We want our own cordless, tracked pool cleaning robot for the web shop: floor, walls and waterline of home pools up to 20 m long. Plan on 20,000 a year. It has to leave the factory at about $250, or we can't sell it at $899. Most of our returns on this kind of product are leaks, parcel damage and worn parts the customer couldn't swap, so wear parts should come off at home with a screwdriver or a lever. It must survive a 60 cm drop in its carton and must not be able to start in there.

It should run 3.5 hours in full mode at a mean 75 W, from a 25.2 V pack, because we already stock the 29.4 V, 2.5 A charger. I'd like at least 10 m/min on the floor, 15 m³/h of water through it, and room for 2.5 litres of dirt, catching sand down to 0.2 mm. Nobody should have to turn it over to empty it. It has to find the walls by itself and notice when it's out of the water.

For the carton, keep it within 540 x 440 x 300 mm, and under 13 kg dry so one person can lift it. People will haul it out by its handle, nose up and still full of water, so allow 320 N there. It's IP68, good for 2.5 m of water, and lives in chlorine and full sun. How you build it, and who makes what, is up to you.

**Design reasoning**

**Design decisions**

Positions are in mm from the floor midway between the axles: y rearward, z up.

**1. What the run time and the depth ask.** 75 W x 3.5 h = 262 Wh, which at 25.2 V is 10.4 Ah. Cells of 2.6 Ah, four in parallel, would hold just that when new, and only 210 Wh when aged to 80%. The pack therefore has dearer ones of 3.5 Ah in the same size: 28 cells, seven in series and four in parallel, hold 14 Ah in 132 x 134 x 40 mm and 1.5 kg. At 2.5 m, 0.25 bar presses on everything dry. The other hard cases are 320 N at the handle, a jammed brush and climbing a wall.

**2. Pump behind the basket.** From the pump motor's foot to the outlet is 147 mm (z 118 to 265). Stacked on the basket's rim at z 166, that reaches 313 mm and breaks the 300 mm limit. Side by side, the robot stays 265 mm high and 485 mm long. The basket lifts out of the top; a tray underneath would mean turning over 11 kg.

**3. One dry box, three shafts.** Separately sealed motors and battery would each need a housing, a joint and connectors. One PC-ABS box holds the pack, both track motors, the pump motor and the main board. The pack lies lowest, where its weight steadies the robot; two steel straps and foam pads are meant to hold its 1.5 kg in a drop.
- A flat 3.6 mm lid over 216 x 136 mm would sag about 7 mm at 0.25 bar (0.09 x pressure x width⁴ / E x thickness³), so 12 mm ribs cross it.
- Twelve screws close it on a 3.5 mm EPDM cord in a 2.8 mm groove, a squeeze of one fifth.
- Each shaft leaves through two lip seals. The track motors stand on rubber, so the bearing beside the seals, not the gearbox, centres the shaft in them.

**4. The tracks drive the brushes.** A brush motor would add a fourth sealed shaft and its cost. Instead, each 64 rpm gearmotor turns a rear wheel through 17:51 teeth, the track turns the front wheel, and that turns a brush three times as fast through an idler. The fins' tips run rearward at 0.32 m/s under the robot while it moves forward at 0.19 m/s, so they sweep dirt back toward the inlet.
- Needed per side, climbing with 20 N of weight in water (twice the estimate in decision 7): 10 N x 0.0855 m = 0.9 N m, plus 3 x 0.3 N m for the brush, so 1.8 N m.
- Available: 1.1 N m x 3 = 3.3 N m, taken as 3 after losses. Current is limited at 7 N m.
- At that limit a pinion tooth carries 2.33 N m / 12.75 mm = 183 N. Root stress is 183 / (10 x 1.5 x 0.30) = 41 MPa, which acetal, yielding near 65, bears briefly.
- The pinion's neck runs in a bush centred 9.5 mm from the teeth's middle. The motor's bearing is 46 mm away and would leave the shaft to bend.

**5. Tracks without a tensioner.** The TPU loop is moulded 3 mm short between the axles: 108 mm² x 50 MPa x 0.53% gives about 28 N in each run. This saves a sliding axle per side. Guide lugs behind the wheel rims keep the track on.

**6. A pump that fits 75 W.** The 76 mm impeller has 31 mm of pitch. At 2,800 rpm it takes 0.22 N m x 293 rad/s = 64 W at the shaft, too much beside the drives. Full mode therefore runs it near 2,400 rpm, about 40 W. Without slip that moves 4,360 mm² x 31 mm x 40/s = 19.5 m³/h. Fins below and a guard above keep fingers out.

**7. Holding on to a wall.** The jet leaves through the top and presses the robot to its surface, with about 7 N at 20 m³/h, for which the pump runs at its full 2,800 rpm. Foam floats high up and stainless bars low down trim it to an estimated 1 kg in water. Hood, cap, basket lid and tall towers are vented so that most of the air leaves them.

**8. A basket that stays in, yet lifts out.** Below its lid it holds 2.85 l; a crown in the lid adds 0.66 l, and the inlet chimney and latch take 0.3 l, leaving 3.2 l behind 180 micron mesh. It tapers, and rails guide only its foot, so it can tilt without wedging. Two tongues snap 2.2 mm under the slotted wall and, with the inlet's rubber collar, hold about 50 N (estimate). Two pipes lead the air from the crown through the hood into the pool; plain slots would open under the hood, from where the pump would draw sand past the mesh. A foam ring seals the door, whose latch has 0.4 mm of play; it is pressed into a groove, as glue doesn't hold on PP.

**9. Handle load into the chassis.** The shell is 3.5 mm ASA, the chassis ABS with side walls that thin from 4.2 mm at the floor to 2.7 mm at the top. Besides four screws from below, one through each side wall holds the nose beside the handle, which would otherwise hinge on the narrow strips of deck beside the basket's well.

**10. Wiring, sensing and shipping.** Infrared pairs behind two windows find walls; two probes sense water. Two jacketed leads plug into the box lid: one to the panel, one to the charging socket. Leads inside have slack, so the lid lifts before they are unplugged. A magnetic cap pushed in from below opens a reed switch and cuts the standby supply. It ships in place.

**Making, at 20,000 a year**
- Injection moulding: ASA for shell, cap, slotted wall, side panels and wheel discs; ABS for chassis, brush holders, guide ring and deflector; PC-ABS for the box and its lid; PP-GF30 for wheels, brush supports and impeller; acetal for gears, bushings, retainers and brush caps; PC for hood, control strip and sensor housings; PP for the basket; TPU for tracks. Draft is mostly 1°, or 0.55° on deep faces; shut-offs lean 3°.
- The drive seals' and bearings' seats are moulded small, then bored.
- Pressed rubber: brush mats, gasket, seals, flaps, port cover.
- Sintered: pinion hubs. Stamped 1.5 mm galvanised sheet: motor brackets and battery straps, in the dry box only. Sawn bar: ballast. Die-cut: mesh, pads and door seal. Expanded foam: floats. Etched and soldered: four circuit boards.
- Bought: motors, pack, bearings, lip seals, bushes, connectors, probes, magnet, screws.

**Assembly**
1. Strap the pack into the box; fit motors, bearings, seals and main board.
2. Fit the pump motor to the lid, close the box and leak-test it. Add impeller and guide ring.
3. Fit flaps, bushes, side panels, socket, brushes, ballast, floats and collar to the chassis, then the box and the magnetic cap.
4. Fit cap, panel, sensors and probes to the shell; plug in the leads; close and screw the shell.
5. Fit gears, wheels, tracks and discs.
6. Fit deflector and slotted wall; push in the basket.

For service, the slotted wall and deflector come out through the basket's well. A screwdriver then reaches the impeller's screw through the 7.8 mm eye of the outlet guard.

**Check against the brief**
The changes needed before release, named below, are not in the model yet.
- Size: met, 485 x 395 x 265 mm of 540 x 440 x 300. Mass: met, 11.4 kg of 13.
- Run time: to be tested. 14 Ah x 25.2 V = 353 Wh, which at 75 W lasts 4.7 h; aged to 80%, the pack still holds 282 Wh, for 3.8 h.
- Charger: met, seven cells in series suit 29.4 V.
- Speed: met at the motor's rated 24 V, 64/3 rpm x 0.538 m = 11.5 m/min against 10; to be tested on a nearly empty pack.
- Pools up to 20 m: to be tested. 3.5 h at 11.5 m/min makes 120 lengths; whether the steering covers everything isn't shown.
- Flow: to be tested; 15 m³/h needs 77% of the no-slip figure.
- Dirt: met, 3.2 l against 2.5, emptied without turning the robot over.
- Sand of 0.2 mm: to be tested. The 180 micron mesh stops it. Wet mesh over the lid's air outlets would hold the air in, so they are open pipes that lead into the pool, from where suction draws water in and lets no sand out. The door's seal stands 0.8 mm proud, so with the latch's play of 0.4 mm it is still squeezed by 0.8 - 0.4 = 0.4 mm. Whether the air leaves fast enough through the pipes has to be tested.
- Walls and waterline: missed, the largest risk. The jet's 7 N can't carry 10 N by friction alone; suction under the hull must add the rest. That suction is unknown, and at 77% of the no-slip flow the jet gives only 7 N x (17.5 / 20)² = 5.4 N, so before release the floats must grow until the robot weighs 2 N in water instead of 10, which a friction of 0.37 holds. Each litre of foam lifts 0.85 kg, so the missing 0.8 kg takes about 1 l more. That friction, the floats' room in the hull, whether the robot still sinks and what its nose weighs above the waterline have to be worked out.
- Finding walls, sensing water: to be tested.
- 2.5 m depth, 320 N at the handle, 60 cm drop: to be tested. The ribbed lid's sag and the stress at the nose screws have to be worked out first, as has the drop's load on the pack's straps, for which the carton's padding isn't in the model yet.
- No start in the carton: met while the cap is in; the padding must keep it there during a drop.
- Wear parts: to be tested. Tracks need the wheel discs prised off, and their snaps are steep: barbs 0.85 mm high on a 0.3 mm ramp lock from a friction of 0.3 / 0.85 = 0.35. That ramp must be lengthened before release.
- Sun and chlorine: to be tested. Most outer faces are ASA, but the hood and control strip are PC, the chassis' lower rear is ABS, and the acetal gears run open to sand and chlorine. PC and ABS need UV-stabilised grades; the gears' life has to be worked out, or their plastic changed.
- Cost: not costed, so $250 isn't shown; parts, tools and labour have to be priced. Brushes driven by the tracks, no tensioner, water-lubricated bushes and a single dry box serve it.
- Known weakness: a jam pulls 7 / 0.0855 = 82 N, but 56 N already slackens the return run, so a track may jump teeth. This stays open: the current limit must fall below 56 x 0.0855 = 4.8 N m, and further by what the TPU relaxes.

design.py (build123d, millimetres) builds the pieces and their assembly, and ends with product, the parts list, where each made piece names the folder of its shop programs. Its other words: bodies: what moves as one, the first standing still; joins: how the copies of a body hold; joints: a tree, each at 0 in the pose drawn; after: joints that move first; holds_by: the pair that keeps a setting, or hand, or load; stops: copies that meet at the end of a range; couples: gears, screws, belts and cables; followers: pushed along until they touch; rolls: how it runs on the floor; cables: drawn only; order: each copy with the way it comes from, and how far; show: about six seconds of the product at work; comes_out: pulls right out; along: threaded on before the wire is fixed; limbs: a latch, tab or flap that bends as part of its piece; carries: the load of its use; yearly: how many are made in a year; spec: the ratings, loads, sizes and flows of such a product; turn: leaves its place by turning; drives: what moves each axis. Part 1 of 4:

FILE: design.py
"""Cordless tracked pool cleaner: x across, the front toward -y, z up."""

import math
from functools import cache

from build123d import *


ADD, CUT = Mode.ADD, Mode.SUBTRACT
SIDES = (-1, 1)
WALL, SKIN, COVE, DRAFT, DEEP_DRAFT, SHUT_OFF = 3, 3.5, 2, 1, 0.55, 3
PILOT = {2.9: 2.4, 3.5: 2.9, 4.2: 3.5}  # core holes for ISO 7049 tapping screws
CLEAR = {2.9: 3.3, 3.5: 3.9, 4.2: 4.6}

# Tracks and wheels; heights along an axle count from the track's inner edge
AXLE_Y, AXLE_Z = 150, 90
TRACK_X, TRACK_W, TRACK_R = 156, 36, 90
LUGS, LUG_H, LUG_W, BAND = 80, 3, 9, 3
RIM_R = TRACK_R - LUG_H - BAND
WHEEL_TEETH, TRACK_TEETH, TOOTH_H = 44, 93, 3
TRACK_RUN = 2 * AXLE_Y - 3  # moulded short, so that the wheels stretch it with about 28 N in each run
GUIDE_H, GUIDE_L, GUIDE_W = 3.5, 4, 4  # lugs behind the wheels' rims keep the track on
WEB_Z, HUB_L, HUB_BORE, WHEEL_W, WHEEL_GATE_R = 18, 27, 24, 36.3, 23
WHEEL_TURN = {-1: 9 * 360 / WHEEL_TEETH, 1: 15 * 360 / WHEEL_TEETH}  # front, rear
DISC_R, DISC_T = 83, 2.7
HOOK_R, HOOK_ANGLE, HOOK_W, HOOK_T, BARB, BARB_RAMP = 45, -11, 7, 2, 0.7, 0.3  # the disc's hooks
HOOK_ROOT_W = HOOK_W + 2 * (WHEEL_W - WEB_Z) * math.tan(math.radians(SHUT_OFF))
STAR = [(27, 3), (70, 1.2), (70, -1.2), (57, -17)]  # one arm of the accent: radius, angle
STAR_CORE = [(15, -10), (40, -16)]
STAR_PEG_R, STAR_PEG_ANGLE = 56, -8
KEY_R, STUB_END = 13, 17  # the bushing's lugs and the end of its stub

# Gears
MODULE, HUB_TEETH, PINION_TEETH, BACKLASH = 1.5, 51, 17, 0.2
GEAR_Z, GEAR_W, SLEEVE_D, SLEEVE_L, SLEEVE_END = 0.8, 10, 8, 20, 7.7
NECK_D, BUSH_D, BUSH_L, BUSH_FLANGE, FLAT_L = 20, 23, 7, (30, 1.5), 14  # the pinion's neck runs in an ISO 3547 flanged bush
SIDE_BOSS_X, HUB_FLAT = 155.8, (8.06, 7.06)
MESH = MODULE * (HUB_TEETH + PINION_TEETH) / 2
MOTOR_Y = AXLE_Y - MESH

# Brushes
BRUSH_Y, BRUSH_Z, BRUSH_BITE, FINS = -197, 48, 0.3, 24  # the floor bends each soft fin by BRUSH_BITE as it passes
BRUSH_R, FIN_ROOT, FIN_TIP, FIN_CORNER = BRUSH_Z + BRUSH_BITE, 1.4, 1, 4
BRUSH_X, BRUSH_L, MAT_R, HOLDER_R = 5, 126, 36, 33
SEAM, TAB_Z, TAB_L, HEX_AF, HEX_L, JOURNAL = 1.4, (23, 63, 103), 16, 12, 14, 16
CAP_BARB_Z, CAP_BARB_W, PIN_L = 4, 6, 40
BRACKET_X, BRACKET_R = 131.5, 33
BRACKET_REACHES = (40, 55)  # its screws, on the line from the brush through the idler
SUPPORT_SCREWS_Z = (50, 78)
BRUSH_REACH = math.hypot(BRUSH_Y + AXLE_Y, BRUSH_Z - AXLE_Z)
IDLER_ANGLE = math.atan2(BRUSH_Z - AXLE_Z, BRUSH_Y + AXLE_Y) + math.acos(
    (MESH**2 + BRUSH_REACH**2 - (MODULE * PINION_TEETH) ** 2) / (2 * MESH * BRUSH_REACH))
IDLER_Y, IDLER_Z = -AXLE_Y + MESH * math.cos(IDLER_ANGLE), AXLE_Z + MESH * math.sin(IDLER_ANGLE)
IDLER_REACH = MODULE * PINION_TEETH
BRACKET_SCREWS = [(BRUSH_Y + (IDLER_Y - BRUSH_Y) * r / IDLER_REACH, BRUSH_Z + (IDLER_Z - BRUSH_Z) * r / IDLER_REACH) for r in BRACKET_REACHES]

# Shell
SHELL_X, NOSE_R, DECK_R = 155, 84, 76
DECK_Z, FLOOR_Z = AXLE_Z + DECK_R, AXLE_Z - DECK_R
DECK_X, SHOULDER_SLOPE = 135, 35
BROW_Y, BROW_R, BROW_ANGLE = -165, 55, 30
MOUTH_X, MOUTH_Z, CHEEK_Y = 139, 88, -189
HANDLE_W, HANDLE_Y, HANDLE_Z = 168, (-204, -172), 130
WINDOW_X, WINDOW_Y, WINDOW_Z, WINDOW_W, WINDOW_H = 110, -217, 125, 30, 17
HANDLE_BLEND, WINDOW_BLEND = 3, 1.5
STRIP = [(100, -159), (110, -137)]  # front and rear corner
STRIP_Z, STRIP_SCREW_X, STRIP_Y = 155, 88, -148
KEYS_X, KEYS_Y, TOUCH_PAD, DAM_X = (-34, -16, 44), 1, (6, 5, 3.9), 82.2  # mode, time and power
WELL_X, WELL_Y, WELL_REAR_X, WELL_STEP_Y, WELL_CORNER = 115.1, -124, 124, -18, 4
FACE_Y, FACE_LEAN = 13, 1 / 3  # the tower's face at the deck, and its lean
TOWER_Z, TOP_Z = 232, 265
GUARD_Z, GUARD_RINGS = 258, (5, 13.5, 22, 30.5)
GRILLE_TOP_Z, GRILLE_TOP_X, GRILLE_Z = 226.5, 96, 136
GRILLE_KNEE_Z, GRILLE_LAP, GRILLE_FLANGE = 159, 1.5, (200, 2.4, 12)
SLOT_PITCH, SLOT_W, SLOT_L, SLOT_ROWS = 14, 8, 37, {161: 15, 202: 14}  # each row's height and count
CAP_TAB_X, CAP_TAB = 91, (6, 1.6, 2.6)
SENSOR_SCREW_Y, SENSOR_EAR_Z = -194, 136
PROBE_X, PROBE_Y, PROBE_Z = 122, -176, 148
FRONT_SCREW, REAR_SCREW, SHELL_SCREW_Z = (136, -110), (142.5, AXLE_Y), 144  # the rear screws' towers back the driven axles
SHELL_SCREWS = [(s * x, y, SHELL_SCREW_Z) for s in SIDES for x, y in (FRONT_SCREW, REAR_SCREW)]
NOSE_SCREW, NOSE_BOSS_D, NOSE_WEB_L, NOSE_WEB_ANGLE = (-172, 152), 8.6, 26, 35  # a screw through each side wall, at this y and z, takes the handle's load into the chassis
STAY_T, STAY_H, STAY_LEAD, STAY_PLAY = 2.2, 6, 1, 0.2  # ribs under the shell hold the tops of the chassis' walls against the suction
SIDE_STAY_Y, FRONT_STAY_L = (-122, 140), 200
CAP_SCREWS = [(s * x, y, TOWER_Z) for s in SIDES for x, y in ((74, 62), (52, 138))]

# Tower and cap, level by level: height, half width at the face and at the flank, rear end, corner
TOWER_ROWS = [(140, 147, 112, 205, 5), (TOWER_Z, 100, 90, 172, 62)]
CAP_ROWS = [(TOWER_Z, 100, 90, 172, 62), (244, 94, 85, 167, 59), (256, 87, 79, 160, 55), (262, 79, 71, 153, 50), (264.2, 66, 61, 148, 42), (TOP_Z, 52, 50, 145, 34)]

# Hood: a dome on a hollow skirt, between two flat flanks that continue the tower's
BRIM_X, BRIM_Y, BRIM_R, BRIM_WIDEST_Y, BRIM_CORNER, HOOD_END = 133, -137, 930, 35, 3, 80
SKIRT_PLAN = [(133, HOOD_END), (135, 44), (133, -29), (124.5, -102), (117.5, -138), (92, -138), (39, -138)]  # the control points of the skirt's hem, before the brim trims it
SKIRT_SWEEP = [(0, 0), (0.45, 0.32), (0.97, 0.62), (1, 1)]  # its hollow from hem to waist, as shares inward and upward
BRIM_Z, FLANK_LEAN = 169, 29
BUTTRESS, BUTTRESS_SWEEP = [(BRIM_X, 2, BRIM_Z), (104, -34, 221)], 32  # the flank's front edge, and how its bevel runs forward to the dome
# The dome's control contours from the belt line upward: front y, front z, half width, rear z, length of the nose
DOME_ROWS = [(-133, 204, 103, 241, 92), (-126, 223, 102, 256, 90), (-110, 250, 95, 265, 74), (-62, 264, 72, 267, 52), (30, TOP_Z, 28, TOP_Z, 20)]
DOME_PLAN = [(1, 1.25), (1.01, 0.73), (0.74, 0.26), (0.27, -0.01)]  # each contour's control points, as shares of its half width and nose
CHIN_H, CHIN_DRAFT = 11, 1.5
HOOD_WALL, HOOD_GAP, GRIP_W, GRIP_Y, GRIP_Z = 3, 0.3, 86, 24, 236
HOOD_VENT_X, HOOD_VENT_Z, HOOD_VENT = 20, 256.5, (8, 3)
TRIM_X, TRIM_Z, TRIM_BOW, TRIM_H, TRIM_PROUD = 74, 198, 4.5, 5, 1.2
TRIM_SEAT = 1.4
HOOD_SCREWS = [(s * x, y, z) for s in SIDES for x, y, z in ((46, -76, 230), (56, 2.5, 240))]

# Side panels, as y and z
PANEL_Z, PANEL_T, PANEL_H, PANEL_END, PANEL_GAP = 36.5, 3, 158, 113, 0.6
INLAY = [(-120, 156), (-104, 167.5), (-4, 167.5), (14, 161), (80, 112), (106, 36), (94, 21), (73, 34), (55, 69), (29, 107), (8, 122), (-112, 124)]
DISH = [(-68, 120), (7, 119.5), (27, 105), (53, 67.5), (71, 32), (102, 13), (-110, 13)]
DISH_FLOOR = [(-63, 116), (6, 115.5), (24, 102), (49, 66), (66, 29), (90, 14), (-110, 14)]
DISH_DEPTH, DISH_RAMP, INLAY_T = 3, 23, 1.6
PANEL_SCREWS, PANEL_POST_X = [(-40, 140), (22, 138), (-30, 62)], 170
INLAY_GATE = (-8, 148)  # on the inlay's back, over a hole in the panel

# Basket, at home
LIFT, SWING, SWING_AXIS, SWING_AT = 130, 16.5, (1, -0.3, -0.16), (0, 140, 150)
BASKET_OUT, DOOR_OPEN = 245, 240
BASKET_X, BASKET_FRONT, BASKET_REAR, BASKET_Z, BASKET_WALL, BASKET_CORNER = 114, -122, -1, 23, 3, 5
SIDE_TAPER, FRONT_TAPER, REAR_TAPER = 4, 1.5, 15
MESH_T, MESH_Z, SIDE_WINDOWS_Z, SIDE_POST, POST_X = 0.3, (26, 164), [(38, 64), (69, 161)], 7.5, 96
REAR_MESH, REAR_WINDOWS_Z, REAR_WINDOW, REAR_PITCH = 186, (64, 124), (38, 54), 45
HINGE_Y, HINGE_Z, KNUCKLE_X, KNUCKLE_W, KNUCKLE_D, DOOR_STOP_L = -34.8, 24.5, 92.5, 8, 7, 17
INLET_Y, INLET_W, INLET_L, NOZZLE_Z, CHIMNEY_Z = -69, 150, 30, 40, 54
LATCH_Y, LATCH_Z, LATCH_W, LATCH_T, LATCH_WINDOW, LATCH_PLAY = -108.5, 50, 22, 2.6, (9, 7), 0.4
DOOR_SEAL, DOOR_SEAL_H, DOOR_SEAL_PROUD = (1, 2.9), 2.4, 0.8  # its groove's edges, counted from the walls' outer faces; unsqueezed, it stands further out of the door than the latch has play
CHANNEL_Y, CHANNEL_W, CHANNEL_Z, FLARE_Z, FINGER = -107, 32, 88, (56, 66), 10  # the latch lies in a channel, and its tip flares out by a finger's room
FLAP_PLUGS_X, FLAP_T, FLAP_RIBS, FLAP_RIB_PITCH, FLAP_RIB = (-55, 0, 55), 1.5, 8, 20, (3.2, 36, 5)
RIB_H, RAMP_X, RAMP_Z, RAMP = 1.5, 104, 122, [(7, 150), (7, DECK_Z)]  # the front ribs' height; the rear ribs' place, foot and edge, as y and z
CROWN_Y, CROWN, CROWN_CORNER, CROWN_SLOPE = -57, (176, 88, 58), 28, 8
LID_VENT, LID_VENTS = (11, 7), [(s * 24, CROWN_Y, DECK_Z + CROWN[2]) for s in SIDES]  # pipes through the hood: their outer and inner diameter, and their roots
EAR_X, EAR_W, EAR_Y = 71, 48, 7
CATCH_X, CATCH_W, CATCH_T, CATCH_TAPER, CATCH_PLAY, CATCH_BITE, CATCH_END = 79, 28, 2.8, 4, 0.4, 2.2, 126  # two tongues of the lid snap under the slotted wall

# Chassis
SIDE_X, SIDE_T, SIDE_R, SIDE_FRONT_Y = 153, 4.2, 80.3, -185
FLOOR_T, BULKHEAD_Y, BULKHEAD_T = 3.8, -129, 4.4
SIDE_RIBS_Y, SIDE_RIBS_Z, SIDE_RIB_H = (-58, 0, 58), (30, 90, 158), 14
BULKHEAD_RIB_X, BULKHEAD_RIB_T, BULKHEAD_RIB = 26, 3.8, [(14, FLOOR_Z + FLOOR_T), (12, AXLE_Z), (3, 140)]  # their front edge, as reach and z
TOWER_WEB = (8, 16)  # it joins each rear screw's tower fully to the side wall
AXLE_GUSSET, AXLE_GUSSET_Z = (42, 64), 86.5  # it ties each front axle's seat to the bulkhead, against the track's pull
GRILLE_SCREWS = [(s * 118.5, -8, GRILLE_Z) for s in SIDES]
BALLAST_X, BALLAST_Y, BALLAST, BALLAST_PITCH, BALLAST_THREAD = 128, -58, (25.4, 76, 19.05), 50, 12
DRAIN_X, DRAIN_Y, DRAIN_W, DRAIN_L, DRAIN_PLUGS_Y = 122, 100, 44, 78, (-25, 0, 25)
MAGNET_AT, MAGNET, WELL_D, CAP_H = (84, 138), (8, 15), 18, 39  # the magnetic cap's well lies under one end of the reed
REAR_RAIL, FRONT_RAIL = [(HINGE_Y + 3.8, 48), (-8, 80)], [(-120.6, 45), (-127, 85)]  # their lead-ins, as y and z
VENT_D, VENT_REACH = 1.6, 5.4
PORT_X, PORT_Y, PORT_Z, PORT_RECESS_W, TETHER = 98, 213, 70, 50, 26  # the charging socket, sunk inside the tracks' outline
LIP_Z, LIP_REACH = 9, 5.8  # the inlet collar's lip, from the floor and from the nozzle
CABLE_X, CABLE_Z, NOTCH_W, NOTCH_Z, NOTCH_DRAFT = 117, 138, 16, 131, 3
SIDE_FLOAT, PANEL_FLOAT, REAR_FLOAT_Y, REAR_FLOAT_W = (29, 78, 92), (120, 140, 22), 188, 158  # floats high and ballast low: 1 kg in water, 0.4 of it on the front axle

# Sealed box
BOX_Y, BOX_W, BOX_L, BOX_WALL = 102, 216, 136, 4
BOX_Z, LEDGE_Z, LID_Z, LID_T, RECESS_W, FLANGE = 22, 57, 118, 3.6, 138, 16
GASKET_D, GASKET_GROOVE, GASKET_OUT, GROOVE_WALL, GUSSET_T = 3.5, (4.4, 2.8), 4.6, 3.8, 2.6
BOX_FEET = [(s * 92, BOX_Y + t * 54, 45) for s in SIDES for t in SIDES]
LID_SCREWS = [(x, BOX_Y + t * 80, LID_Z) for t in SIDES for x in (-102, -34, 34, 102)] + [(s * 120, BOX_Y + y, LID_Z) for s in SIDES for y in (-26, 26)]
SEAL_D, SEAL_W = 16, 5  # ISO 6194 lip seal and 688 bearing, 8 x 16 x 5
SEAL_X, SHAFT_END_X, GEARBOX_X = 128.5, 147, 103
SHEET_T, FOOT_Z, FOOT_X, FOOT_PITCH, GEARBOX_PCD = 1.52, 66, 90, 52, 35  # the bracket's bend begins below the gearbox's face
BRACKET_W, BRACKET_TOP, BRACKET_FOOT = 66, 20, 20
MOUNT_D, MOUNT_HOLE, MOUNT_T, EYELET_L = 9, 6.2, 2, 5.2  # the gearmotors stand on rubber, so that the bearing alone places each shaft
PACK, PACK_PAD = (132, 134, 40), (120, 14, 4)
STRAP_Z, STRAP_X, STRAP_L, STRAP_W, STRAP_H, STRAPS_Y = 68.7, 78, 170, 18, 7, (55, 149)
REED, REED_AT = (6, 20, 4), (80, 132)
BOARD, BOARD_Y, BOARD_Z, BOARD_HOLES = (198, 46, 2), 144, 78, [(s * 94, y) for s in SIDES for y in (-6, 17)]
PANEL_BOARD, SENSOR_BOARD, BOARD_CORNER = (164, 16.5, 1.6), (29, 16, 1.6), 1.5
BAFFLE, BAFFLE_X = (12.6, 7.2, 2), 0.2
SOCKET_X, SOCKET_Y, SOCKET_TAIL, ELBOW_Z, ELBOW_L, ELBOW_TURN = 84, 146, 11, 30, 27, {-1: -90, 1: 74}
LID_SOCKETS = [(s * SOCKET_X, SOCKET_Y, LID_Z + LID_T) for s in SIDES]
PLUGS = {"battery": (56, -17.5), "charger": (84, 2), "panel": (-84, 2), "pump": (0, -16), "hall": (-20, -18), "reed": (86, -13),
         **{s: (s * 38, -17.5) for s in SIDES}}  # on the main board; the track motors' by their side
PANEL_SOCKETS_X, SENSOR_PADS = {"main": 17, "sensor": 59, "probe": 72}, (0, -4.4)
PANEL_BOARD_Z, BOARD_LEDGE, M8_THREAD, M8_PLUG_L = STRIP_Z + 4, 1, (6, 13), 40  # M8 connectors to IEC 61076-2-104

# Pump
PUMP_Y, PUMP_D, DOME_Z, PUMP_EAR_X = 102, 50, 161, 37
IMPELLER_D, IMPELLER_Z, IMPELLER_H, BLADES, BLADE_RISE = 76, 180, 16, 5, 5  # 31 mm of pitch: 0.2 N m at 2800 rpm and 20 m3/h
BLADE_T, BLADE_EDGE = 2.2, 0.7
DUCT_D, RING_Z, RING_TOP_Z, COLLAR_Z, VANES, GUARD_FINS = 78, 178, 200, 223, 7, 24
OUTLET_GAP, OUTLET_PRESS, OUTLET_SLEEVE = 4, 1, 7  # a lip seal bridges the gap between the deflector and the shell
RING_W, RING_L, APRON_T, LID_RIB_H = 110, 92, 2.4, 12
RING_FEET = [(s * 37, PUMP_Y + t * 37, 134) for s in SIDES for t in SIDES]
DEFLECTOR_SCREWS = [(s * 22, PUMP_Y - RING_L / 2, RING_TOP_Z - 5) for s in SIDES]  # reached from the basket's well


# ---------------------------------------------------------------- features

def lean(height, angle=DRAFT):
    return abs(height) * math.tan(math.radians(angle))


def polar(radius, angle, z=0):
    return (radius * math.cos(math.radians(angle)), radius * math.sin(math.radians(angle)), z)


def raised(points, by):
    return [(x, y, z + by) for x, y, z in points]


def level(points, z):
    return [(p[0], p[1], z) for p in points]


def side(s, x, y, z, turn=0):
    """A place on the left (-1) or right (1), with its Z pointing outward and its Y up."""
    return Plane((s * x, y, z), x_dir=(0, s, 0), z_dir=(s, 0, 0)).location * Rot(0, 0, turn)


def facing(way, x, y, z):
    """A place with its Z pointing forward (-1) or rearward (1) and its Y up."""
    return Plane((x, y, z), x_dir=(-way, 0, 0), z_dir=(0, way, 0)).location


def boss(at, d, h, draft=DRAFT, mode=ADD):
    """Round, d at its root and drawn in by the draft; a negative h grows downward."""
    how = dict(align=(Align.CENTER, Align.CENTER, Align.MIN), rotation=(0 if h > 0 else 180, 0, 0), mode=mode)
    with Locations(*at):
        if draft:
            Cone(d / 2, d / 2 - lean(h, draft), abs(h), **how)
        else:
            Cylinder(d / 2, abs(h), **how)


def bore(at, d, h, draft=0):
    boss(at, d, h, draft, CUT)


def pilot(at, screw, h):
    """The core hole for a tapping screw, from its mouth."""
    bore(at, PILOT[screw], h, DEEP_DRAFT)


def post(at, d, hole, h, draft=DRAFT, mode=ADD):
    """A tube, d at its root and drawn in by the draft; the hole has its size at the thinner end."""
    root, end = (hole / 2 - lean(h, DEEP_DRAFT) * (way * draft > 0) for way in (1, -1))
    tube = revolve(outline([(root, 0), (d / 2, 0), (d / 2 - lean(h, draft), h), (end, h)], Plane.XZ), Axis.Z, mode=Mode.PRIVATE)
    with Locations(*at):
        add(tube, mode=mode)


def pad(at, w, l, h, r=0, draft=DRAFT, mode=ADD):
    """Oblong, w by l at its root with corners r, and drawn in by the draft."""
    with BuildSketch(mode=Mode.PRIVATE) as plan:
        RectangleRounded(w, l, r) if r else Rectangle(w, l)
    block = extrude(plan.sketch, amount=abs(h), taper=draft, mode=Mode.PRIVATE)
    with Locations(*at):
        add(block, rotation=(0 if h > 0 else 180, 0, 0), mode=mode)


def pocket(at, w, l, h, r=0, draft=DRAFT):
    pad(at, w, l, h, r, draft, CUT)


def outline(points, plane=Plane.XY, r=0):
    """A closed polygon as a face that looks along the plane's Z."""
    turn = sum(a[0] * b[1] - a[1] * b[0] for a, b in zip(points, [*points[1:], points[0]]))
    with BuildSketch(plane, mode=Mode.PRIVATE) as plan:
        Polygon(*[p[:2] for p in (points if turn > 0 else points[::-1])], align=None)
        if r:
            fillet(plan.vertices(), r)
    return plan.sketch


def mirrored(half):
    return [*half, *[(-x, *rest) for x, *rest in reversed(half)]]


def turned(points, mode=ADD):
    """A profile of radius and height, revolved about Z."""
    revolve(outline(points, Plane.XZ), Axis.Z, mode=mode)


def gear_outline(teeth, z, thin):
    """Involute teeth of 20 degrees, one on +X, each flank set back by thin."""
    pitch = MODULE * teeth / 2
    base, tip, root = pitch * math.cos(math.radians(20)), pitch + MODULE - thin, pitch - 1.25 * MODULE - thin
    involute = lambda r: math.tan(a := math.acos(min(base / r, 1))) - a
    half = lambda r: math.degrees((math.pi * MODULE / 4 - BACKLASH / 4 - thin) / pitch + involute(pitch) - involute(r))
    start = max(base, root)
    radii, edges = (start, 0.6 * start + 0.4 * tip, tip), []
    for k in range(teeth):
        at = 360 * k / teeth
        up, down = ([polar(r, at + way * half(r), z) for r in radii] for way in SIDES)
        edges += [Edge.make_three_point_arc(*up), Edge.make_line(up[2], down[2]), Edge.make_three_point_arc(*down[::-1])]
        gap = [down[0], polar(start, at + 360 / teeth - half(start), z)]
        if root < base:
            gap[1:1] = [polar(root, at + half(start) + 1, z), polar(root, at + 360 / teeth - half(start) - 1, z)]
        edges += [Edge.make_line(a, b) for a, b in zip(gap, gap[1:])]
    return Face(Wire(edges))


def gear(teeth, z, h):
    loft([gear_outline(teeth, z, 0), gear_outline(teeth, z + h, lean(h, 0.65))], ruled=True)


def meshing(turn, teeth, toward, other):
    """The angle of a gear that lies in the direction toward from one that stands at turn."""
    return toward + 180 + 180 / other - (turn - toward) * teeth / other


def flat_shaft(z, h, d=8, flat=7, draft=0, mode=ADD):
    """A round with one flat, as on the motor shafts."""
    with BuildSketch(Plane.XY.offset(z), mode=Mode.PRIVATE) as plan:
        Circle(d / 2)
        with Locations((flat, 0)):
            Rectangle(d, d, mode=CUT)
    extrude(plan.sketch, amount=h, taper=draft, mode=mode)


# ---------------------------------------------------------------- the skin

def curve(controls):
    spans = len(controls) - 3
    return Edge.make_bspline(controls, [0] * 3 + list(range(spans + 1)) + [spans] * 3, 3)


def lofted(rows):
    """A body through U-shaped contours, each given by its control points."""
    return Solid.make_loft([Wire([curve(row), Edge.make_line(row[-1], row[0])]) for row in rows], ruled=len(rows) == 2)


def sculpted(halves, inset, crown=True, steps=0):
    """A smooth body through U-shaped contours, each given by the right half of its control polygon, less inset all over.
    With steps, it is lofted through so many evenly spaced sections."""
    net = [[Vector(p) for p in mirrored(half)] for half in halves]
    rows, last = [], len(net) - 1
    for i, row in enumerate(net):
        rows.append([])
        for j, p in enumerate(row):
            along = (row[min(j + 1, len(row) - 1)] - p).normalized() if j < len(row) - 1 else Vector()
            along += (p - row[j - 1]).normalized() if j else Vector()
            up = (net[i + 1][j] - p).normalized() if i < last else Vector()
            up += (p - net[i - 1][j]).normalized() if i else Vector()
            normal = along.cross(up).normalized()
            normal *= math.copysign(1, normal.dot(Vector(p.X, 0, 0) + Vector(0, 0, 200)) if i == last or abs(normal.Z) > 0.5 else normal.dot(Vector(p.X, p.Y - sum(q.Y for q in row) / len(row), 0)))
            if i == last and crown:
                normal = Vector(0, 0, 1)
            elif i in (0, last):
                normal = Vector(normal.X, normal.Y, 0) / (1 - normal.Z**2)
            rows[-1].append(p - normal * inset)
    if steps:
        ribs = [Edge.make_bspline(rib, [0, 0, *range(last), last - 1, last - 1], 2) for rib in zip(*rows)]
        rows = [[rib @ (k / steps) for rib in ribs] for k in range(steps + 1)]
    elif last > 1:
        blend = lambda a, b, t: [p + (q - p) * t for p, q in zip(a, b)]
        rows = [rows[0], *[blend(a, b, t) for a, b in zip(rows, rows[1:]) for t in (0.25, 0.75)][1:-1], rows[-1]]
    return lofted(rows)


def face_y(z):
    return FACE_Y + (z - DECK_Z) * FACE_LEAN


def face_plane(back=0):
    """The tower's leaning face, looking rearward."""
    return Plane((0, FACE_Y + back, DECK_Z), x_dir=(1, 0, 0), z_dir=(0, 1, -FACE_LEAN))


def tower_contour(z, face, flank, rear, corner):
    flank_y = rear - 10 - corner
    side_x = lambda t: face + (flank - face) * t
    return [(face + 1, -8, z), (side_x(0.3), 0.3 * flank_y + 20, z), (flank + 1, flank_y - 8, z), (flank - 0.12 * corner, flank_y + 0.55 * corner, z),
            (flank - 0.6 * corner, rear - 8 + 0.06 * corner, z), (0.2 * flank, rear + 1, z)]


def bezier(controls, steps):
    """Rows of sizes in even steps along the Bezier curve of these control rows."""
    order = len(controls) - 1
    share = lambda i, t: math.comb(order, i) * t**i * (1 - t) ** (order - i)
    return [[sum(share(i, k / steps) * size for i, size in enumerate(sizes)) for sizes in zip(*controls)] for k in range(steps + 1)]


def sunk(line, inset):
    """A rising line, moved by inset to its left."""
    points = [Vector(p) for p in line]
    lefts = [Vector(a.Y - b.Y, b.X - a.X).normalized() for a, b in zip(points, points[1:])]
    return [tuple(p + (a + b) * inset / (1 + a.dot(b)))[:2] for p, a, b in zip(points, [lefts[0], *lefts], [*lefts, lefts[-1]])]


def brim_plan(inset, z):
    """Straight in front, with bowed sides."""
    with BuildSketch(Plane.XY.offset(z), mode=Mode.PRIVATE) as plan:
        Polygon(*mirrored([(2 * BRIM_X, BRIM_Y + inset), (2 * BRIM_X, HOOD_END)]), align=None)
        for s in SIDES:
            with Locations(Location((s * (BRIM_X - BRIM_R), BRIM_WIDEST_Y), 90)):
                Circle(BRIM_R - inset, mode=Mode.INTERSECT)
        fillet(plan.vertices().group_by(Axis.Y)[0], BRIM_CORNER)
    return plan.sketch.face()


def dome_contour(front, front_z, half, rear_z, nose):
    plan = [(half, HOOD_END), *[(half * x, front + nose * y) for x, y in DOME_PLAN]]
    return [(x, y, front_z + (rear_z - front_z) * (y - front) / (HOOD_END - front)) for x, y in mirrored(plan)]


def dome_contours(inset):
    """From the waist over the belt line to the crown."""
    rows = bezier(DOME_ROWS, 12)
    front, front_z, half, rear_z, nose = rows[0]
    drop = CHIN_H + 0.6 * inset
    flare = lean(drop, CHIN_DRAFT)
    rows.insert(0, [front - flare, front_z - drop, half + flare, rear_z - drop, nose + flare])
    fronts, sides = sunk([(-row[0], row[1]) for row in rows], inset), sunk([row[2:4] for row in rows], inset)
    return [dome_contour(-ahead, front_z, half, rear_z, row[4] + half - row[2]) for (ahead, front_z), (half, rear_z), row in zip(fronts, sides, rows)]


def skirt_section(half):
    """Two sides and the front, which meet at the half's fifth point."""
    points = mirrored(half)
    return Wire([curve(points[:5]), curve(points[4:-4]), curve(points[-5:]), Edge.make_line(points[-1], points[0])])


def skirt(inset):
    """A hollow sweep from the cornered hem to the round waist, so that its two ridges fade upward."""
    *flank, corner, front = (Vector(p) for p in dome_contours(inset)[0][:5])
    before, after = ((p + 2 * corner) / 3 for p in (flank[-1], front))
    waist = [*flank, before, (before + after) / 2, after, front]
    hem = [(x - inset * (x > 100), y + inset * (y < BRIM_Y), BRIM_Z - 0.6 * inset) for x, y in SKIRT_PLAN]
    rows = [[tuple(a + (b - a) * share for a, b, share in zip(low, high, (inward, inward, upward))) for low, high in zip(hem, waist)] for inward, upward in bezier(SKIRT_SWEEP, 8)]
    add(Solid.make_loft([skirt_section(row) for row in rows]))
    extrude(Face(skirt_section(hem)), amount=8, dir=(0, 0, -1))


def chin(inset):
    """The upright band between the waist and the belt line."""
    return lofted(dome_contours(inset)[:2])


def buttress_plan(z, inset):
    low, high = (Vector(p) for p in BUTTRESS)
    along = Vector(polar(1, 90 - BUTTRESS_SWEEP))
    edge = low + (high - low).cross(along).normalized() * inset
    edge += (high - low) * (z - edge.Z) / (high.Z - low.Z)
    outer, inner = (edge + along * (x - edge.X) / along.X for x in (BRIM_X + 12, 85))
    return outline(mirrored([tuple(inner)[:2], tuple(outer)[:2], (outer.X, HOOD_END - 1)]), Plane.XY.offset(z)).face()


@cache
def hood_body(inset=0):
    foot = DECK_Z - 1 - inset
    flank = lambda z: (BRIM_X - inset / math.cos(math.radians(FLANK_LEAN)) - (z - BRIM_Z) * lean(1, FLANK_LEAN), z)
    with BuildPart() as body:
        skirt(inset)
        add(chin(inset))
        add(lofted(dome_contours(inset)[1:]))
        loft([buttress_plan(z, inset) for z in (foot - 4, BUTTRESS[1][2] + 6)], ruled=True)
        extrude(outline(mirrored([flank(foot), flank(TOP_Z + 5)]), Plane.XZ), amount=2 * BRIM_X, both=True, mode=Mode.INTERSECT)
        loft([brim_plan(inset + (z - DECK_Z) * lean(1), z) for z in (foot - 1, TOP_Z + 6)], ruled=True, mode=Mode.INTERSECT)
        split(bisect_by=face_plane(6 + inset), keep=Keep.BOTTOM)
    return body.part


@cache
def cap_body(inset=0):
    with BuildPart() as body:
        add(sculpted([tower_contour(*row) for row in CAP_ROWS], inset, steps=14))
        split(bisect_by=face_plane(inset), keep=Keep.TOP)
    return body.part


@cache
def hull(inset=0, half_width=SHELL_X):
    """The shell's outer body: rounded about both axles, with the deck sunk between the shoulders and the tower on it."""
    with BuildPart() as tower:
        add(sculpted([tower_contour(*row) for row in TOWER_ROWS], inset, crown=False))
        split(bisect_by=face_plane(inset), keep=Keep.TOP)
        if inset:
            split(bisect_by=Plane.XY.offset(TOWER_Z - inset), keep=Keep.BOTTOM)
            fillet(tower.faces().sort_by(Axis.Z)[-1].edges(), COVE)
    with BuildPart() as body:
        with BuildSketch(Plane.YZ):
            with Locations((0, AXLE_Z)):
                SlotCenterToCenter(2 * AXLE_Y, 2 * (NOSE_R - inset))
        extrude(amount=half_width, both=True)
        foot, rise = DECK_X + lean(inset, SHOULDER_SLOPE / 2), 20
        with BuildSketch(Plane.XZ.offset(-BROW_Y), mode=Mode.PRIVATE) as dip:
            Polygon(*mirrored([(foot, DECK_Z - inset), (foot + rise / lean(1, SHOULDER_SLOPE), DECK_Z - inset + rise)]), align=None)
            fillet(dip.vertices().group_by(Axis.Y)[0], 10 + inset)
        start = dip.sketch.face()
        extrude(start, amount=AXLE_Y - BROW_Y, dir=(0, 1, 0), mode=CUT)
        revolve(Pos(0, AXLE_Y - BROW_Y, 0) * start, Axis((0, AXLE_Y, AXLE_Z), (-1, 0, 0)), 120, mode=CUT)
        brow = Axis((0, BROW_Y, DECK_Z - BROW_R), (1, 0, 0))
        revolve(start, brow, BROW_ANGLE, mode=CUT)
        extrude(start.rotate(brow, BROW_ANGLE), amount=40, dir=Vector(0, -1, 0).rotate(Axis.X, BROW_ANGLE), mode=CUT)
        add(tower.part)
    return body.part


# ---------------------------------------------------------------- shell, tower and hood

WINDOWS = [facing(-1, s * WINDOW_X, WINDOW_Y, WINDOW_Z) for s in SIDES]
SENSOR_SCREWS = [(s * WINDOW_X, SENSOR_SCREW_Y, SENSOR_EAR_Z) for s in SIDES]
STRIP_SCREWS = [(s * STRIP_SCREW_X, STRIP_Y, STRIP_Z) for s in SIDES]
PROBES = [(s * PROBE_X, PROBE_Y, PROBE_Z) for s in SIDES]
PORT = facing(1, PORT_X, PORT_Y, PORT_Z)
CAP_TABS = [(s * CAP_TAB_X, face_y(TOWER_Z) + CAP_TAB[1] / 2, TOWER_Z) for s in SIDES]
MAIN_SOCKET = (PANEL_SOCKETS_X["main"], STRIP_Y, PANEL_BOARD_Z)
SENSOR_SOCKETS, PROBE_SOCKETS = ([(s * PANEL_SOCKETS_X[use], STRIP_Y, PANEL_BOARD_Z) for s in SIDES] for use in ("sensor", "probe"))
PUMP, AXIS = [(0, PUMP_Y, 0)], [(0, 0, 0)]


def handle_plan(grow, z):
    with BuildSketch(Plane.XY.offset(z), mode=Mode.PRIVATE) as plan:
        with Locations((0, sum(HANDLE_Y) / 2)):
            Rectangle(HANDLE_W + 2 * grow, HANDLE_Y[1] - HANDLE_Y[0] + 2 * grow)
        fillet(plan.vertices().group_by(Axis.Y)[-1], 24 + grow)
        fillet(plan.vertices().group_by(Axis.Y)[0], 5 + grow)
    return plan.sketch.face()


def strip_plan(grow, z):
    (front_x, front_y), (rear_x, rear_y) = STRIP
    return outline(mirrored([(front_x + 0.64 * grow, front_y - grow), (rear_x + 1.55 * grow, rear_y + grow)]), Plane.XY.offset(z), 3.2 + grow).face()


def flared(plan, grow, z, h, draft=DRAFT, mode=ADD):
    """A plan raised by h, widening by the draft."""
    loft([plan(grow, z), plan(grow + lean(h, draft), z + h)], ruled=True, mode=mode)


def gate_relief(mode=ADD):  # room behind the control strip for its gate's vestige
    pad([(0, STRIP[1][1], STRIP_Z - WALL)], 8, 2.4, WALL + 2.4, 0, SHUT_OFF, mode)


def mouth_x(z):
    return MOUTH_X + (MOUTH_Z - z) * lean(1, DEEP_DRAFT)


def grille_plan(gap, bottom):
    return outline(mirrored([(WELL_REAR_X - gap, bottom), (WELL_REAR_X - gap, DECK_Z), (GRILLE_TOP_X - gap, GRILLE_TOP_Z - gap)]), Plane.XZ)


def stays(at, length):
    """Ribs under the skin, each with its X looking at a wall's top edge, which its leaning face leads in"""
    back = -STAY_PLAY - STAY_T
    section = outline([(-STAY_PLAY, 0), (back, 0), (back + lean(STAY_H), -STAY_H), (-STAY_PLAY - STAY_LEAD, -STAY_H)], Plane.XZ)
    rib = extrude(section, amount=length / 2, both=True, mode=Mode.PRIVATE)
    with Locations(*at):
        add(rib, mode=CUT)


def nose_bosses():
    """Each hangs on two slanting webs and lies against a side wall of the chassis, with a lead-in below"""
    (y, z), top = NOSE_SCREW, AXLE_Z + NOSE_R
    root, reach, low = side(1, mouth_x(top), y, z), SIDE_X - MOUTH_X, z - NOSE_BOSS_D / 2 - 1
    seat = lambda height, back=0: (side_wall_x(height) - 0.04 - back, height)
    with BuildPart(mode=Mode.PRIVATE) as bosses:
        boss([root], NOSE_BOSS_D, reach)
        pad([root * Rot(0, 0, t * NOSE_WEB_ANGLE) * Pos(0, NOSE_WEB_L / 2, 0) for t in SIDES], STAY_T, NOSE_WEB_L, reach, 0, DEEP_DRAFT)
        ends = [(mouth_x(top), top), (mouth_x(low), low), seat(low, 1.5 * STAY_LEAD), seat(low + 3), seat(top)]
        extrude(outline(ends, Plane.XZ), amount=2 * AXLE_Y, both=True, mode=Mode.INTERSECT)
        pilot([side(1, side_wall_x(top), y, z)], 4.2, -reach)
        mirror(about=Plane.YZ)
    return bosses.part


@cache
def make_shell():
    with BuildPart() as room:
        add(hull(SKIN, SHELL_X + 5))
        flared(handle_plan, 2.4, HANDLE_Z, 45, mode=CUT)
        flared(strip_plan, 2.4, STRIP_Z - WALL, 20, mode=CUT)
        pad([(s * WINDOW_X, WINDOW_Y - 12.7, WINDOW_Z - 16.4) for s in SIDES], 47, 30, 45, 0, -DEEP_DRAFT, CUT)
        post(SHELL_SCREWS, 8.6, PILOT[4.2], 32, -DRAFT, CUT)
        post(SENSOR_SCREWS, 6.4, PILOT[2.9], 26, -DRAFT, CUT)
        post(PROBES, 12, 8, 22, -DRAFT, CUT)
        boss(level(PUMP, COLLAR_Z), DUCT_D + 5, 10, -DRAFT, CUT)
        shoulder = AXLE_Z + NOSE_R - SKIN
        stays([Location((s * side_wall_x(shoulder), sum(SIDE_STAY_Y) / 2, shoulder), 90 - 90 * s) for s in SIDES], SIDE_STAY_Y[1] - SIDE_STAY_Y[0])
        stays([Location((0, bulkhead_y(BULKHEAD_TOP, 1), DECK_Z - SKIN), -90)], FRONT_STAY_L)
        add(nose_bosses(), mode=CUT)
    with BuildPart() as shell:
        add(hull())
        flared(handle_plan, -0.4, HANDLE_Z - 1, 45, mode=CUT)
        fillet(shell.edges(Select.NEW), HANDLE_BLEND)
        pocket(WINDOWS, WINDOW_W + 7, WINDOW_H + 6, 20, 3.5, -10)
        fillet(shell.edges(Select.NEW), WINDOW_BLEND)
        add(room.part, mode=CUT)
        for s in SIDES:  # the cheeks' return flanges
            with BuildSketch(Plane.YZ.offset(s * (MOUTH_X + 0.6))):
                with Locations((-AXLE_Y, AXLE_Z)):
                    Circle(NOSE_R - 1)
                    Circle(DECK_R, mode=CUT)
                    with Locations((0, MOUTH_Z - AXLE_Z - 8)):
                        Rectangle(200, 100, align=(Align.CENTER, Align.MIN), mode=CUT)
            extrude(amount=2.4, both=True)
        tip = (CHEEK_Y + AXLE_Y, -math.sqrt(NOSE_R**2 - (CHEEK_Y + AXLE_Y) ** 2))
        underside = [(-AXLE_Y, AXLE_Z), (-AXLE_Y + 1.3 * tip[0], AXLE_Z + 1.3 * tip[1]), (260, -10), (260, AXLE_Z)]
        extrude(outline(underside, Plane.YZ), amount=200, both=True, mode=CUT)
        extrude(outline(mirrored([(mouth_x(-10), -10), (MOUTH_X, MOUTH_Z)]), Plane.XZ.offset(AXLE_Y), 6), amount=100, mode=CUT)
        flared(strip_plan, 0, STRIP_Z, 20, mode=CUT)
        gate_relief(CUT)
        bore(STRIP_SCREWS, CLEAR[2.9], -WALL)
        pocket([(0, STRIP_Y, STRIP_Z)], 160, 14, -WALL, 4, 0)  # the panel's sockets
        well = [(WELL_X, WELL_Y), (WELL_X, WELL_STEP_Y), (WELL_REAR_X, WELL_STEP_Y), (WELL_REAR_X, FACE_Y + 8)]
        with BuildSketch(Plane.XY.offset(DECK_Z - 6)) as opening:
            add(outline(mirrored(well)))
            fillet(opening.vertices().group_by(Axis.Y)[0], WELL_CORNER)
        extrude(amount=6, mode=CUT)
        with BuildPart(mode=CUT):  # the opening in the tower's face
            extrude(grille_plan(0.3 + GRILLE_LAP, DECK_Z - 6), amount=60, dir=(0, 1, 0))
            split(bisect_by=face_plane(SKIN + 1), keep=Keep.BOTTOM)
        pocket([(x, y - 1, z) for x, y, z in CAP_TABS], CAP_TAB[0] + 0.3, CAP_TAB[1] + 2.3, -CAP_TAB[2] - 0.1)
        bore(level(PUMP, COLLAR_Z), DUCT_D, 12, -DRAFT)
        bore(CAP_SCREWS, CLEAR[3.5], -SKIN)
        pocket(WINDOWS, WINDOW_W, WINDOW_H, -4, 2, 0)
    return shell.part


@cache
def make_cap():
    with BuildPart() as room:
        add(cap_body(2.6))
        boss(level(PUMP, TOWER_Z - 1), DUCT_D + 4, 40, -DEEP_DRAFT, CUT)
        fillet(room.edges(Select.NEW).filter_by_position(Axis.Z, GUARD_Z - 10, TOP_Z), COVE)
        post(raised(CAP_SCREWS, -1), 7.4, PILOT[3.5], 40, -DEEP_DRAFT, CUT)
    with BuildPart() as cap:
        add(cap_body())
        add(room.part, mode=CUT)
        pad(CAP_TABS, *CAP_TAB[:2], -CAP_TAB[2])
        for h in (10, TOWER_Z - GUARD_Z):
            bore(level(PUMP, GUARD_Z), DUCT_D - 0.5, h, -DEEP_DRAFT)
        pocket([(s * (DUCT_D / 2 + 1), PUMP_Y, TOWER_Z) for s in SIDES], 6, 6, GUARD_Z - 1 - TOWER_Z)  # slots let the cap's air out
        with Locations((0, PUMP_Y, GUARD_Z)):  # the outlet's guard
            for r in GUARD_RINGS:
                add(revolve(outline([(r - 1.1, 0), (r + 1.1, 0), (r + 1, 6), (r - 1, 6)], Plane.XZ), Axis.Z, mode=Mode.PRIVATE))
            pad(ring_of(12, DUCT_D / 4 + 2.5, 0), DUCT_D / 2 - 4.4, 1.8, 5.6)
    return cap.part


def grille_line(back=0):
    """The slotted wall's front, from its foot upward, as y and z."""
    knee = face_y(GRILLE_KNEE_Z) - WALL
    return [(y + back, z) for y, z in ((knee, GRILLE_Z), (knee, GRILLE_KNEE_Z), (face_y(TOWER_Z) - WALL, TOWER_Z))]


@cache
def make_slotted_wall():
    """It lies on the tower's face. Its foot stands back so that the basket can tilt as it is lifted, and the basket's catch snaps under it."""
    with BuildPart() as wall:
        with BuildSketch(Plane.XZ):
            add(Plane.XZ.to_local_coords(grille_plan(0.3, GRILLE_Z)))
            for z, count in SLOT_ROWS.items():
                with Locations((0, z)), GridLocations(SLOT_PITCH, 0, count, 1):
                    SlotOverall(SLOT_L, SLOT_W, rotation=90, mode=CUT)
        extrude(amount=-60)
        extrude(outline(grille_line() + grille_line(WALL)[::-1], Plane.YZ), amount=SHELL_X, both=True, mode=Mode.INTERSECT)
        root = face_y(GRILLE_KNEE_Z) - 1
        pad([facing(-1, x, root, z + 1.5) for x, y, z in GRILLE_SCREWS], 9.6, 3, root + 13.5, 0, DEEP_DRAFT)
        pad([facing(1, 0, root + 1, GRILLE_Z + GRILLE_FLANGE[1] / 2)], *GRILLE_FLANGE)  # stiffens the foot
        bore(GRILLE_SCREWS, CLEAR[3.5], WALL)
    return wall.part


def grip_room(grow):
    """The finger pocket behind the hood's crown."""
    pad([(0, GRIP_Y + 34, GRIP_Z - grow)], GRIP_W + 2 * grow, 100 + 2 * grow, 40, 8 + grow, -3)


def hood_vents(mode=ADD):  # the hood's air leaves into the finger pocket, so that the robot sinks
    pad([facing(-1, s * HOOD_VENT_X, GRIP_Y - 16, HOOD_VENT_Z) for s in SIDES], *HOOD_VENT, 5, 1.4, DRAFT, mode)


@cache
def make_hood():
    with BuildPart() as tray:
        grip_room(2.4)
        with BuildPart(mode=CUT):
            grip_room(0)
    with BuildPart() as room:
        add(hood_body(HOOD_WALL))
        add(tray.part, mode=CUT)
        fillet(room.edges(Select.NEW), COVE)
        post(HOOD_SCREWS, 6.6, PILOT[2.9], 50, -DEEP_DRAFT, CUT)
    with BuildPart() as hood:
        add(hood_body())
        add(room.part, mode=CUT)
        split(bisect_by=face_plane(-HOOD_GAP), keep=Keep.BOTTOM)
        split(bisect_by=Plane.XY.offset(DECK_Z), keep=Keep.TOP)
        pad([(0, GRIP_Y + 30, GRIP_Z + 8)], GRIP_W - 2, 60, 30, 6, -DRAFT, CUT)
        hood_vents(CUT)
        bore(LID_VENTS, LID_VENT[0], 50)  # the lid's pipes end in these
        with BuildPart(mode=CUT):  # the trim's groove
            trim_slot()
            add(chin(TRIM_SEAT), mode=CUT)
    return hood.part


def trim_slot(front=BRIM_Y - 4):
    """An arc with round ends, which widens toward the front."""
    sections = []
    for y in (front, -90):
        with BuildSketch(Plane.XZ.offset(-y), mode=Mode.PRIVATE) as figure:
            with BuildLine():
                line = ThreePointArc((-TRIM_X, TRIM_Z + TRIM_BOW), (0, TRIM_Z), (TRIM_X, TRIM_Z + TRIM_BOW))
            SlotArc(line, TRIM_H + 2 * (DOME_ROWS[0][0] - y) * lean(1, DEEP_DRAFT))
        sections.append(figure.sketch.face())
    loft(sections, ruled=True)


@cache
def make_trim():
    with BuildPart() as trim:
        trim_slot()
        add(chin(-TRIM_PROUD), mode=Mode.INTERSECT)
        add(chin(TRIM_SEAT), mode=CUT)
    return trim.part


@cache
def make_strip():
    top = DECK_Z + 0.5 - STRIP_Z
    with BuildPart() as strip:
        flared(strip_plan, -0.1, STRIP_Z, top, -DEEP_DRAFT)
        flared(strip_plan, -2.1, STRIP_Z, top - 2, -DEEP_DRAFT, CUT)
        post(raised(STRIP_SCREWS, top - 2), 6.4, PILOT[2.9], 2 - top)
        seat = PANEL_BOARD_Z + PANEL_BOARD[2]  # the board is bedded on a ledge all round, which keeps the potting off the lamps
        pad([(0, STRIP_Y, seat)], 2 * DAM_X + 2, 19, STRIP_Z + top - 2 - seat, 0, 0)
        pocket([(0, STRIP_Y, seat)], *[size - 2 * BOARD_LEDGE for size in PANEL_BOARD[:2]], STRIP_Z + top - 2 - seat, 1)
        pad([(s * (DAM_X + 0.7), STRIP_Y, STRIP_Z + top - 2) for s in SIDES], 1.4, 19, 2.3 - top, 0, DEEP_DRAFT)  # dams for the potting
    return strip.part


@cache
def make_sensor_housing():
    """Z looks out of the window."""
    with BuildPart() as housing:
        pad([(0, 0, -WALL)], WINDOW_W - 0.3, WINDOW_H - 0.3, WALL, 1.9)
        pad([(0, 0, -16)], 35, 22, 13, 2.5)
        pad([(0, 10, -16)], 12, 2, -12, 0, DEEP_DRAFT)
        pocket([(0, 0, -16)], 31, 18, 7, 0.8)
        pocket([(0, 0, -9)], 26, 13, 7.2, 0.8)
        bore([Location((0, 12, WINDOW_Y - SENSOR_SCREW_Y), (90, 0, 0))], CLEAR[2.9], 4)
    return housing.part


@cache
def make_baffle():  # keeps the emitter's light off the receiver
    with BuildPart() as baffle:
        pad(AXIS, *BAFFLE, 1, 0)
    return baffle.part


def pull_plug(grip):
    """A soft plug that is pulled through a 4 mm hole in a wall of thickness grip."""
    with BuildPart(mode=Mode.PRIVATE) as plug:
        turned([(0, 0), (1.95, 0), (1.95, grip), (2.7, grip), (2.7, grip + 0.6), (1.2, grip + 3.2), (0, grip + 3.2)])
    return plug.part


def cover_bore(mode=CUT):
    """It grips the socket's barrel, and a bead snaps into the barrel's groove."""
    turned([(0, 0), (6.8, 0), (6.8, 1.1), (6.3, 1.6), (6.3, 2.2), (6.8, 2.4), (6.8, 6), (0, 6)], mode)


@cache
def make_port_cover():
    with BuildPart() as cover:
        boss(AXIS, 19, 8.5, 3)
        with BuildSketch(Plane.XZ):  # the pull ring
            with Locations((0, 11)):
                Circle(8)
            with Locations((0, 12.5)):
                Circle(3.5, mode=CUT)
        extrude(amount=2, both=True)
        pad([(-TETHER / 2, 0, 0)], TETHER, 5, FLAP_T, 0, 0)  # the tether and its plug
        boss([(-TETHER, 0, FLAP_T)], 7, -3 - FLAP_T, 0)
        with Locations(Location((-TETHER, 0, -3), (180, 0, 0))):
            add(pull_plug(FLOOR_T + 0.1))
        cover_bore()
    return cover.part


# ---------------------------------------------------------------- side panels

def on_panel(points):
    return [(y, z - AXLE_Z) for y, z in points]


def panel_plan(points, z, inset=0, r=0):
    """A figure on the side panel, kept clear of both wheels."""
    with BuildSketch(Plane.XY.offset(z), mode=Mode.PRIVATE) as plan:
        add(outline(points))
        with Locations((-AXLE_Y, 0), (AXLE_Y, 0)):
            Circle(RIM_R + PANEL_GAP + inset, mode=CUT)
        if r:
            fillet(plan.vertices(), r)
    return plan.sketch.faces().sort_by(SortBy.AREA)[-1]


def dish(drop, mode):
    top = PANEL_Z + PANEL_T - drop
    hollow = loft([panel_plan(on_panel(DISH), top, 3), panel_plan(on_panel(DISH_FLOOR), top - DISH_DEPTH, 8)], ruled=True, mode=Mode.PRIVATE)
    ramp = Plane((0, DISH[-1][1] - AXLE_Z + 0.5, top), z_dir=(0, DISH_DEPTH, DISH_RAMP))
    add(split(hollow, ramp, Keep.TOP, mode=Mode.PRIVATE), mode=mode)


def panel_posts():
    return [(y, z, PANEL_POST_X - TRACK_X) for y, z in on_panel(PANEL_SCREWS)]

@cache
def make_right_panel():
    with BuildPart() as panel:
        extrude(panel_plan(mirrored([(PANEL_END, -PANEL_H / 2), (PANEL_END, PANEL_H / 2)]), PANEL_Z, 0, 1.5), amount=PANEL_T)
        pad([(0, t * (PANEL_H / 2 - 1.2), PANEL_Z) for t in SIDES], 2 * PANEL_END - 8, 2.4, -16, 0, DEEP_DRAFT)  # skids for the track
        roots = panel.edges().filter_by(Axis.X).filter_by_position(Axis.Z, PANEL_Z - 0.1, PANEL_Z + 0.1)
        fillet(roots.filter_by_position(Axis.Y, 2 - PANEL_H / 2, PANEL_H / 2 - 2), WALL / 2)
        dish(PANEL_T, ADD)
        post(panel_posts(), 8.6, PILOT[4.2], PANEL_Z - PANEL_POST_X + TRACK_X, -DEEP_DRAFT)
        dish(0, CUT)
        extrude(panel_plan(on_panel(INLAY), PANEL_Z + PANEL_T, 1.4, 1), amount=0.4 - INLAY_T, mode=CUT)
        bore(level(on_panel([INLAY_GATE]), PANEL_Z), 8, PANEL_T)
    return panel.part


@cache
def make_right_inlay():
    with BuildPart() as inlay:
        seat = panel_plan(on_panel(INLAY), PANEL_Z + PANEL_T + 0.4 - INLAY_T, 1.4, 1)
        with BuildSketch(Plane.XY.offset(seat.center().Z)):
            add(Pos(0, 0, -seat.center().Z) * seat)
            offset(amount=-0.1)
        extrude(amount=INLAY_T)
    return inlay.part


def other_hand(right):
    with BuildPart() as left:
        add(mirror(right, Plane.YZ, mode=Mode.PRIVATE))
    return left.part


def make_left_panel():
    return other_hand(make_right_panel())


def make_left_inlay():
    return other_hand(make_right_inlay())


# ---------------------------------------------------------------- tracks, wheels and gears

def round_track(radius, way):
    """The place that lies so far along the loop from the top of its -X bend; its X looks outward."""
    half, way = divmod(way, TRACK_RUN + math.pi * radius)
    past = math.degrees(max(way - TRACK_RUN, 0) / radius)
    return Rot(0, 0, 180 * half) * Pos(min(way, TRACK_RUN) - TRACK_RUN / 2, 0, 0) * Rot(0, 0, 90 - past) * Pos(radius, 0, 0)


def lug_places():
    back = RIM_R + BAND
    return [round_track(back, (k + 0.2) * 2 * (TRACK_RUN + math.pi * back) / LUGS) for k in range(LUGS)]


def tooth_places(start):
    """On the band's inner face, at one pitch along its neutral line, from the middle of the +X bend."""
    neutral = RIM_R + BAND / 2
    pitch = 2 * (TRACK_RUN + math.pi * neutral) / TRACK_TEETH
    return [round_track(neutral, TRACK_RUN + math.pi * neutral / 2 + (k + start) * pitch) * Pos(-BAND / 2, 0, 0) for k in range(TRACK_TEETH)]


@cache
def make_track():  # TPU of 95 Shore A, drawn as moulded, before the wheels stretch it
    back = RIM_R + BAND
    with BuildPart() as lug:
        extrude(outline([(-1, -LUG_W / 2 - 0.3), (LUG_H, 0.8 - LUG_W / 2), (LUG_H, LUG_W / 2 - 0.8), (-1, LUG_W / 2 + 0.3)]), amount=TRACK_W)
        split(bisect_by=Plane((0, 0, TRACK_W - 0.5), z_dir=(4, 0, LUG_H)), keep=Keep.BOTTOM)
    with BuildPart() as tooth:
        extrude(outline([(1, -3.2), (-TOOTH_H, -2.4), (-TOOTH_H, 2.4), (1, 3.2)], Plane.XY.offset(WEB_Z + 0.4)), amount=TRACK_W - WEB_Z - 1.2)
    with BuildPart() as track:
        with BuildSketch():
            SlotCenterToCenter(TRACK_RUN, 2 * back)
            SlotCenterToCenter(TRACK_RUN, 2 * RIM_R, mode=CUT)
        extrude(amount=TRACK_W)
        with Locations(*lug_places()):
            add(lug.part)
        with Locations(*tooth_places(0.5)):
            add(tooth.part)
        pad([p * Pos((1 - GUIDE_H) / 2, 0, 0) for p in tooth_places(0)], GUIDE_H + 1, GUIDE_L, GUIDE_W, 0, 0)
    return track.part


def ring_of(count, radius, z, start=0):
    return [Rot(0, 0, start + 360 * k / count) * Pos(radius, 0, z) for k in range(count)]


@cache
def make_wheel():
    under, groove, hub, rim = WEB_Z - WALL, RIM_R - TOOTH_H - 0.3, HUB_BORE / 2, GUIDE_W + 0.3
    with BuildPart() as wheel:
        gear(HUB_TEETH, under, GEAR_Z - under)
        bore([(0, 0, under)], MODULE * (HUB_TEETH - 6.4), GEAR_Z - under, -DRAFT)
        turned([(hub, 0), (hub + 2.7, 0), (hub + 3, under), (RIM_R - 3, under), (RIM_R - 2.8, rim), (RIM_R - 0.2, rim), (RIM_R, WEB_Z), (groove, WEB_Z),
                (groove - 0.2, WHEEL_W), (groove - 2.7, WHEEL_W), (groove - 2.9, WEB_Z), (hub + 3, WEB_Z), (hub + 2.8, HUB_L), (hub - lean(HUB_L, DEEP_DRAFT), HUB_L)])
        web = wheel.edges().filter_by(GeomType.CIRCLE).filter_by_position(Axis.Z, under, WEB_Z)
        fillet([edge for edge in web for r in (hub + 3, groove - 2.9, RIM_R - 3) if math.isclose(edge.radius, r)], WALL / 2)
        pad(ring_of(WHEEL_TEETH, RIM_R - 2.55, WEB_Z, 180 / WHEEL_TEETH), 5, 3.6, WHEEL_W - WEB_Z, 0, DEEP_DRAFT)
        pad(ring_of(6, (hub + groove) / 2, WEB_Z, HOOK_ANGLE + 30), groove - hub - 3, 2.2, 8)
        boss([(WHEEL_GATE_R, 0, under)], 4, -under)  # the sprue's stub, clear of the track and the gears
        bore(ring_of(6, BRUSH_REACH, under, HOOK_ANGLE), 29.2, WALL)  # the brush gear draws out through these
        pocket(ring_of(3, HOOK_R - 1.85, under, HOOK_ANGLE), 4, HOOK_W + 0.4, WALL, 0, 0)
    return wheel.part


def star_pegs(z):
    return ring_of(3, STAR_PEG_R, z, STAR_PEG_ANGLE)


@cache
def make_disc():
    catch, seat = WEB_Z - WALL - WHEEL_W - 0.1, RIM_R - TOOTH_H - 3.2
    root = HOOK_R - lean(catch, 0.6)
    with BuildPart() as hook:
        extrude(outline([(root - HOOK_T, 0), (root, 0), (HOOK_R, catch), (HOOK_R + BARB + 0.15, catch - BARB_RAMP), (HOOK_R + BARB + 0.1, catch - BARB_RAMP - 0.4),
                         (HOOK_R - 0.6, catch - 2.8), (HOOK_R - HOOK_T, catch - 2.8)], Plane.XZ), amount=HOOK_W, both=True)
        pad([(HOOK_R, 0, 0)], 12, HOOK_ROOT_W, catch - 3, 0, SHUT_OFF, Mode.INTERSECT)
    with BuildPart() as disc:
        turned([(0, 0), (seat - 2, 0), (seat - 1.9, -4), (seat - 0.5, -4), (seat, -0.5), (seat, 0), (DISC_R, 0), (DISC_R - 0.1, DISC_T + 0.7), (DISC_R - 6, DISC_T + 0.7), (DISC_R - 9, DISC_T), (0, DISC_T)])
        fillet(disc.edges().filter_by(GeomType.CIRCLE).group_by(Axis.Z)[-1].sort_by(SortBy.RADIUS)[-1], 2)
        pocket(ring_of(3, root + 1.75, 0, HOOK_ANGLE), 3.5, HOOK_ROOT_W, DISC_T, 0, 0)
        with PolarLocations(0, 3, HOOK_ANGLE):
            add(hook.part)
        bore(star_pegs(0), 3.1, DISC_T)
    return disc.part


@cache
def make_accent():
    figure = lambda arm: [polar(r, a - 120 * k) for k in range(3) for r, a in arm]
    with BuildPart() as accent:
        extrude(outline(figure(STAR)), amount=0.7)
        extrude(outline(figure(STAR), Plane.XY.offset(0.7)), amount=1.1, taper=40)
        extrude(outline(figure(STAR_CORE), Plane.XY.offset(1.8)), amount=0.7, taper=30)
        boss(star_pegs(0), 3, -DISC_T, 0)
    return accent.part


@cache
def make_bushing():
    foot, end, outer = SIDE_X - TRACK_X, HUB_L + 0.3, HUB_BORE / 2 - 0.2
    with BuildPart() as bushing:
        turned([(9.2, foot), (16, foot), (16, -0.3), (outer, -0.3), (outer - lean(end, DEEP_DRAFT), end - 0.5), (outer - 0.7, end), (9.2 - lean(end - foot, DEEP_DRAFT), end)])
        boss(ring_of(2, KEY_R, foot), 3.6, -2.8, 0)
        pocket(ring_of(2, 10, end), 6, 4, -2.5, 0, 0)
    return bushing.part


@cache
def make_retainer():
    end = HUB_L + 0.3
    with BuildPart() as retainer:
        turned([(CLEAR[4.2] / 2, STUB_END), (8.1, STUB_END), (8.6, STUB_END + 0.5), (8.8, end), (17, end), (17, end + 2.5), (6.3, end + 2.5), (6.1, STUB_END + 2.7), (CLEAR[4.2] / 2, STUB_END + 2.7)])
        pad(ring_of(2, 9.6, end), 3, 3.7, -2.2, 0, 0)
    return retainer.part


GEAR_TOP = GEAR_Z + GEAR_W
SHAFT_END = SHAFT_END_X - TRACK_X
HEX_Z = BRUSH_X + BRUSH_L - TRACK_X
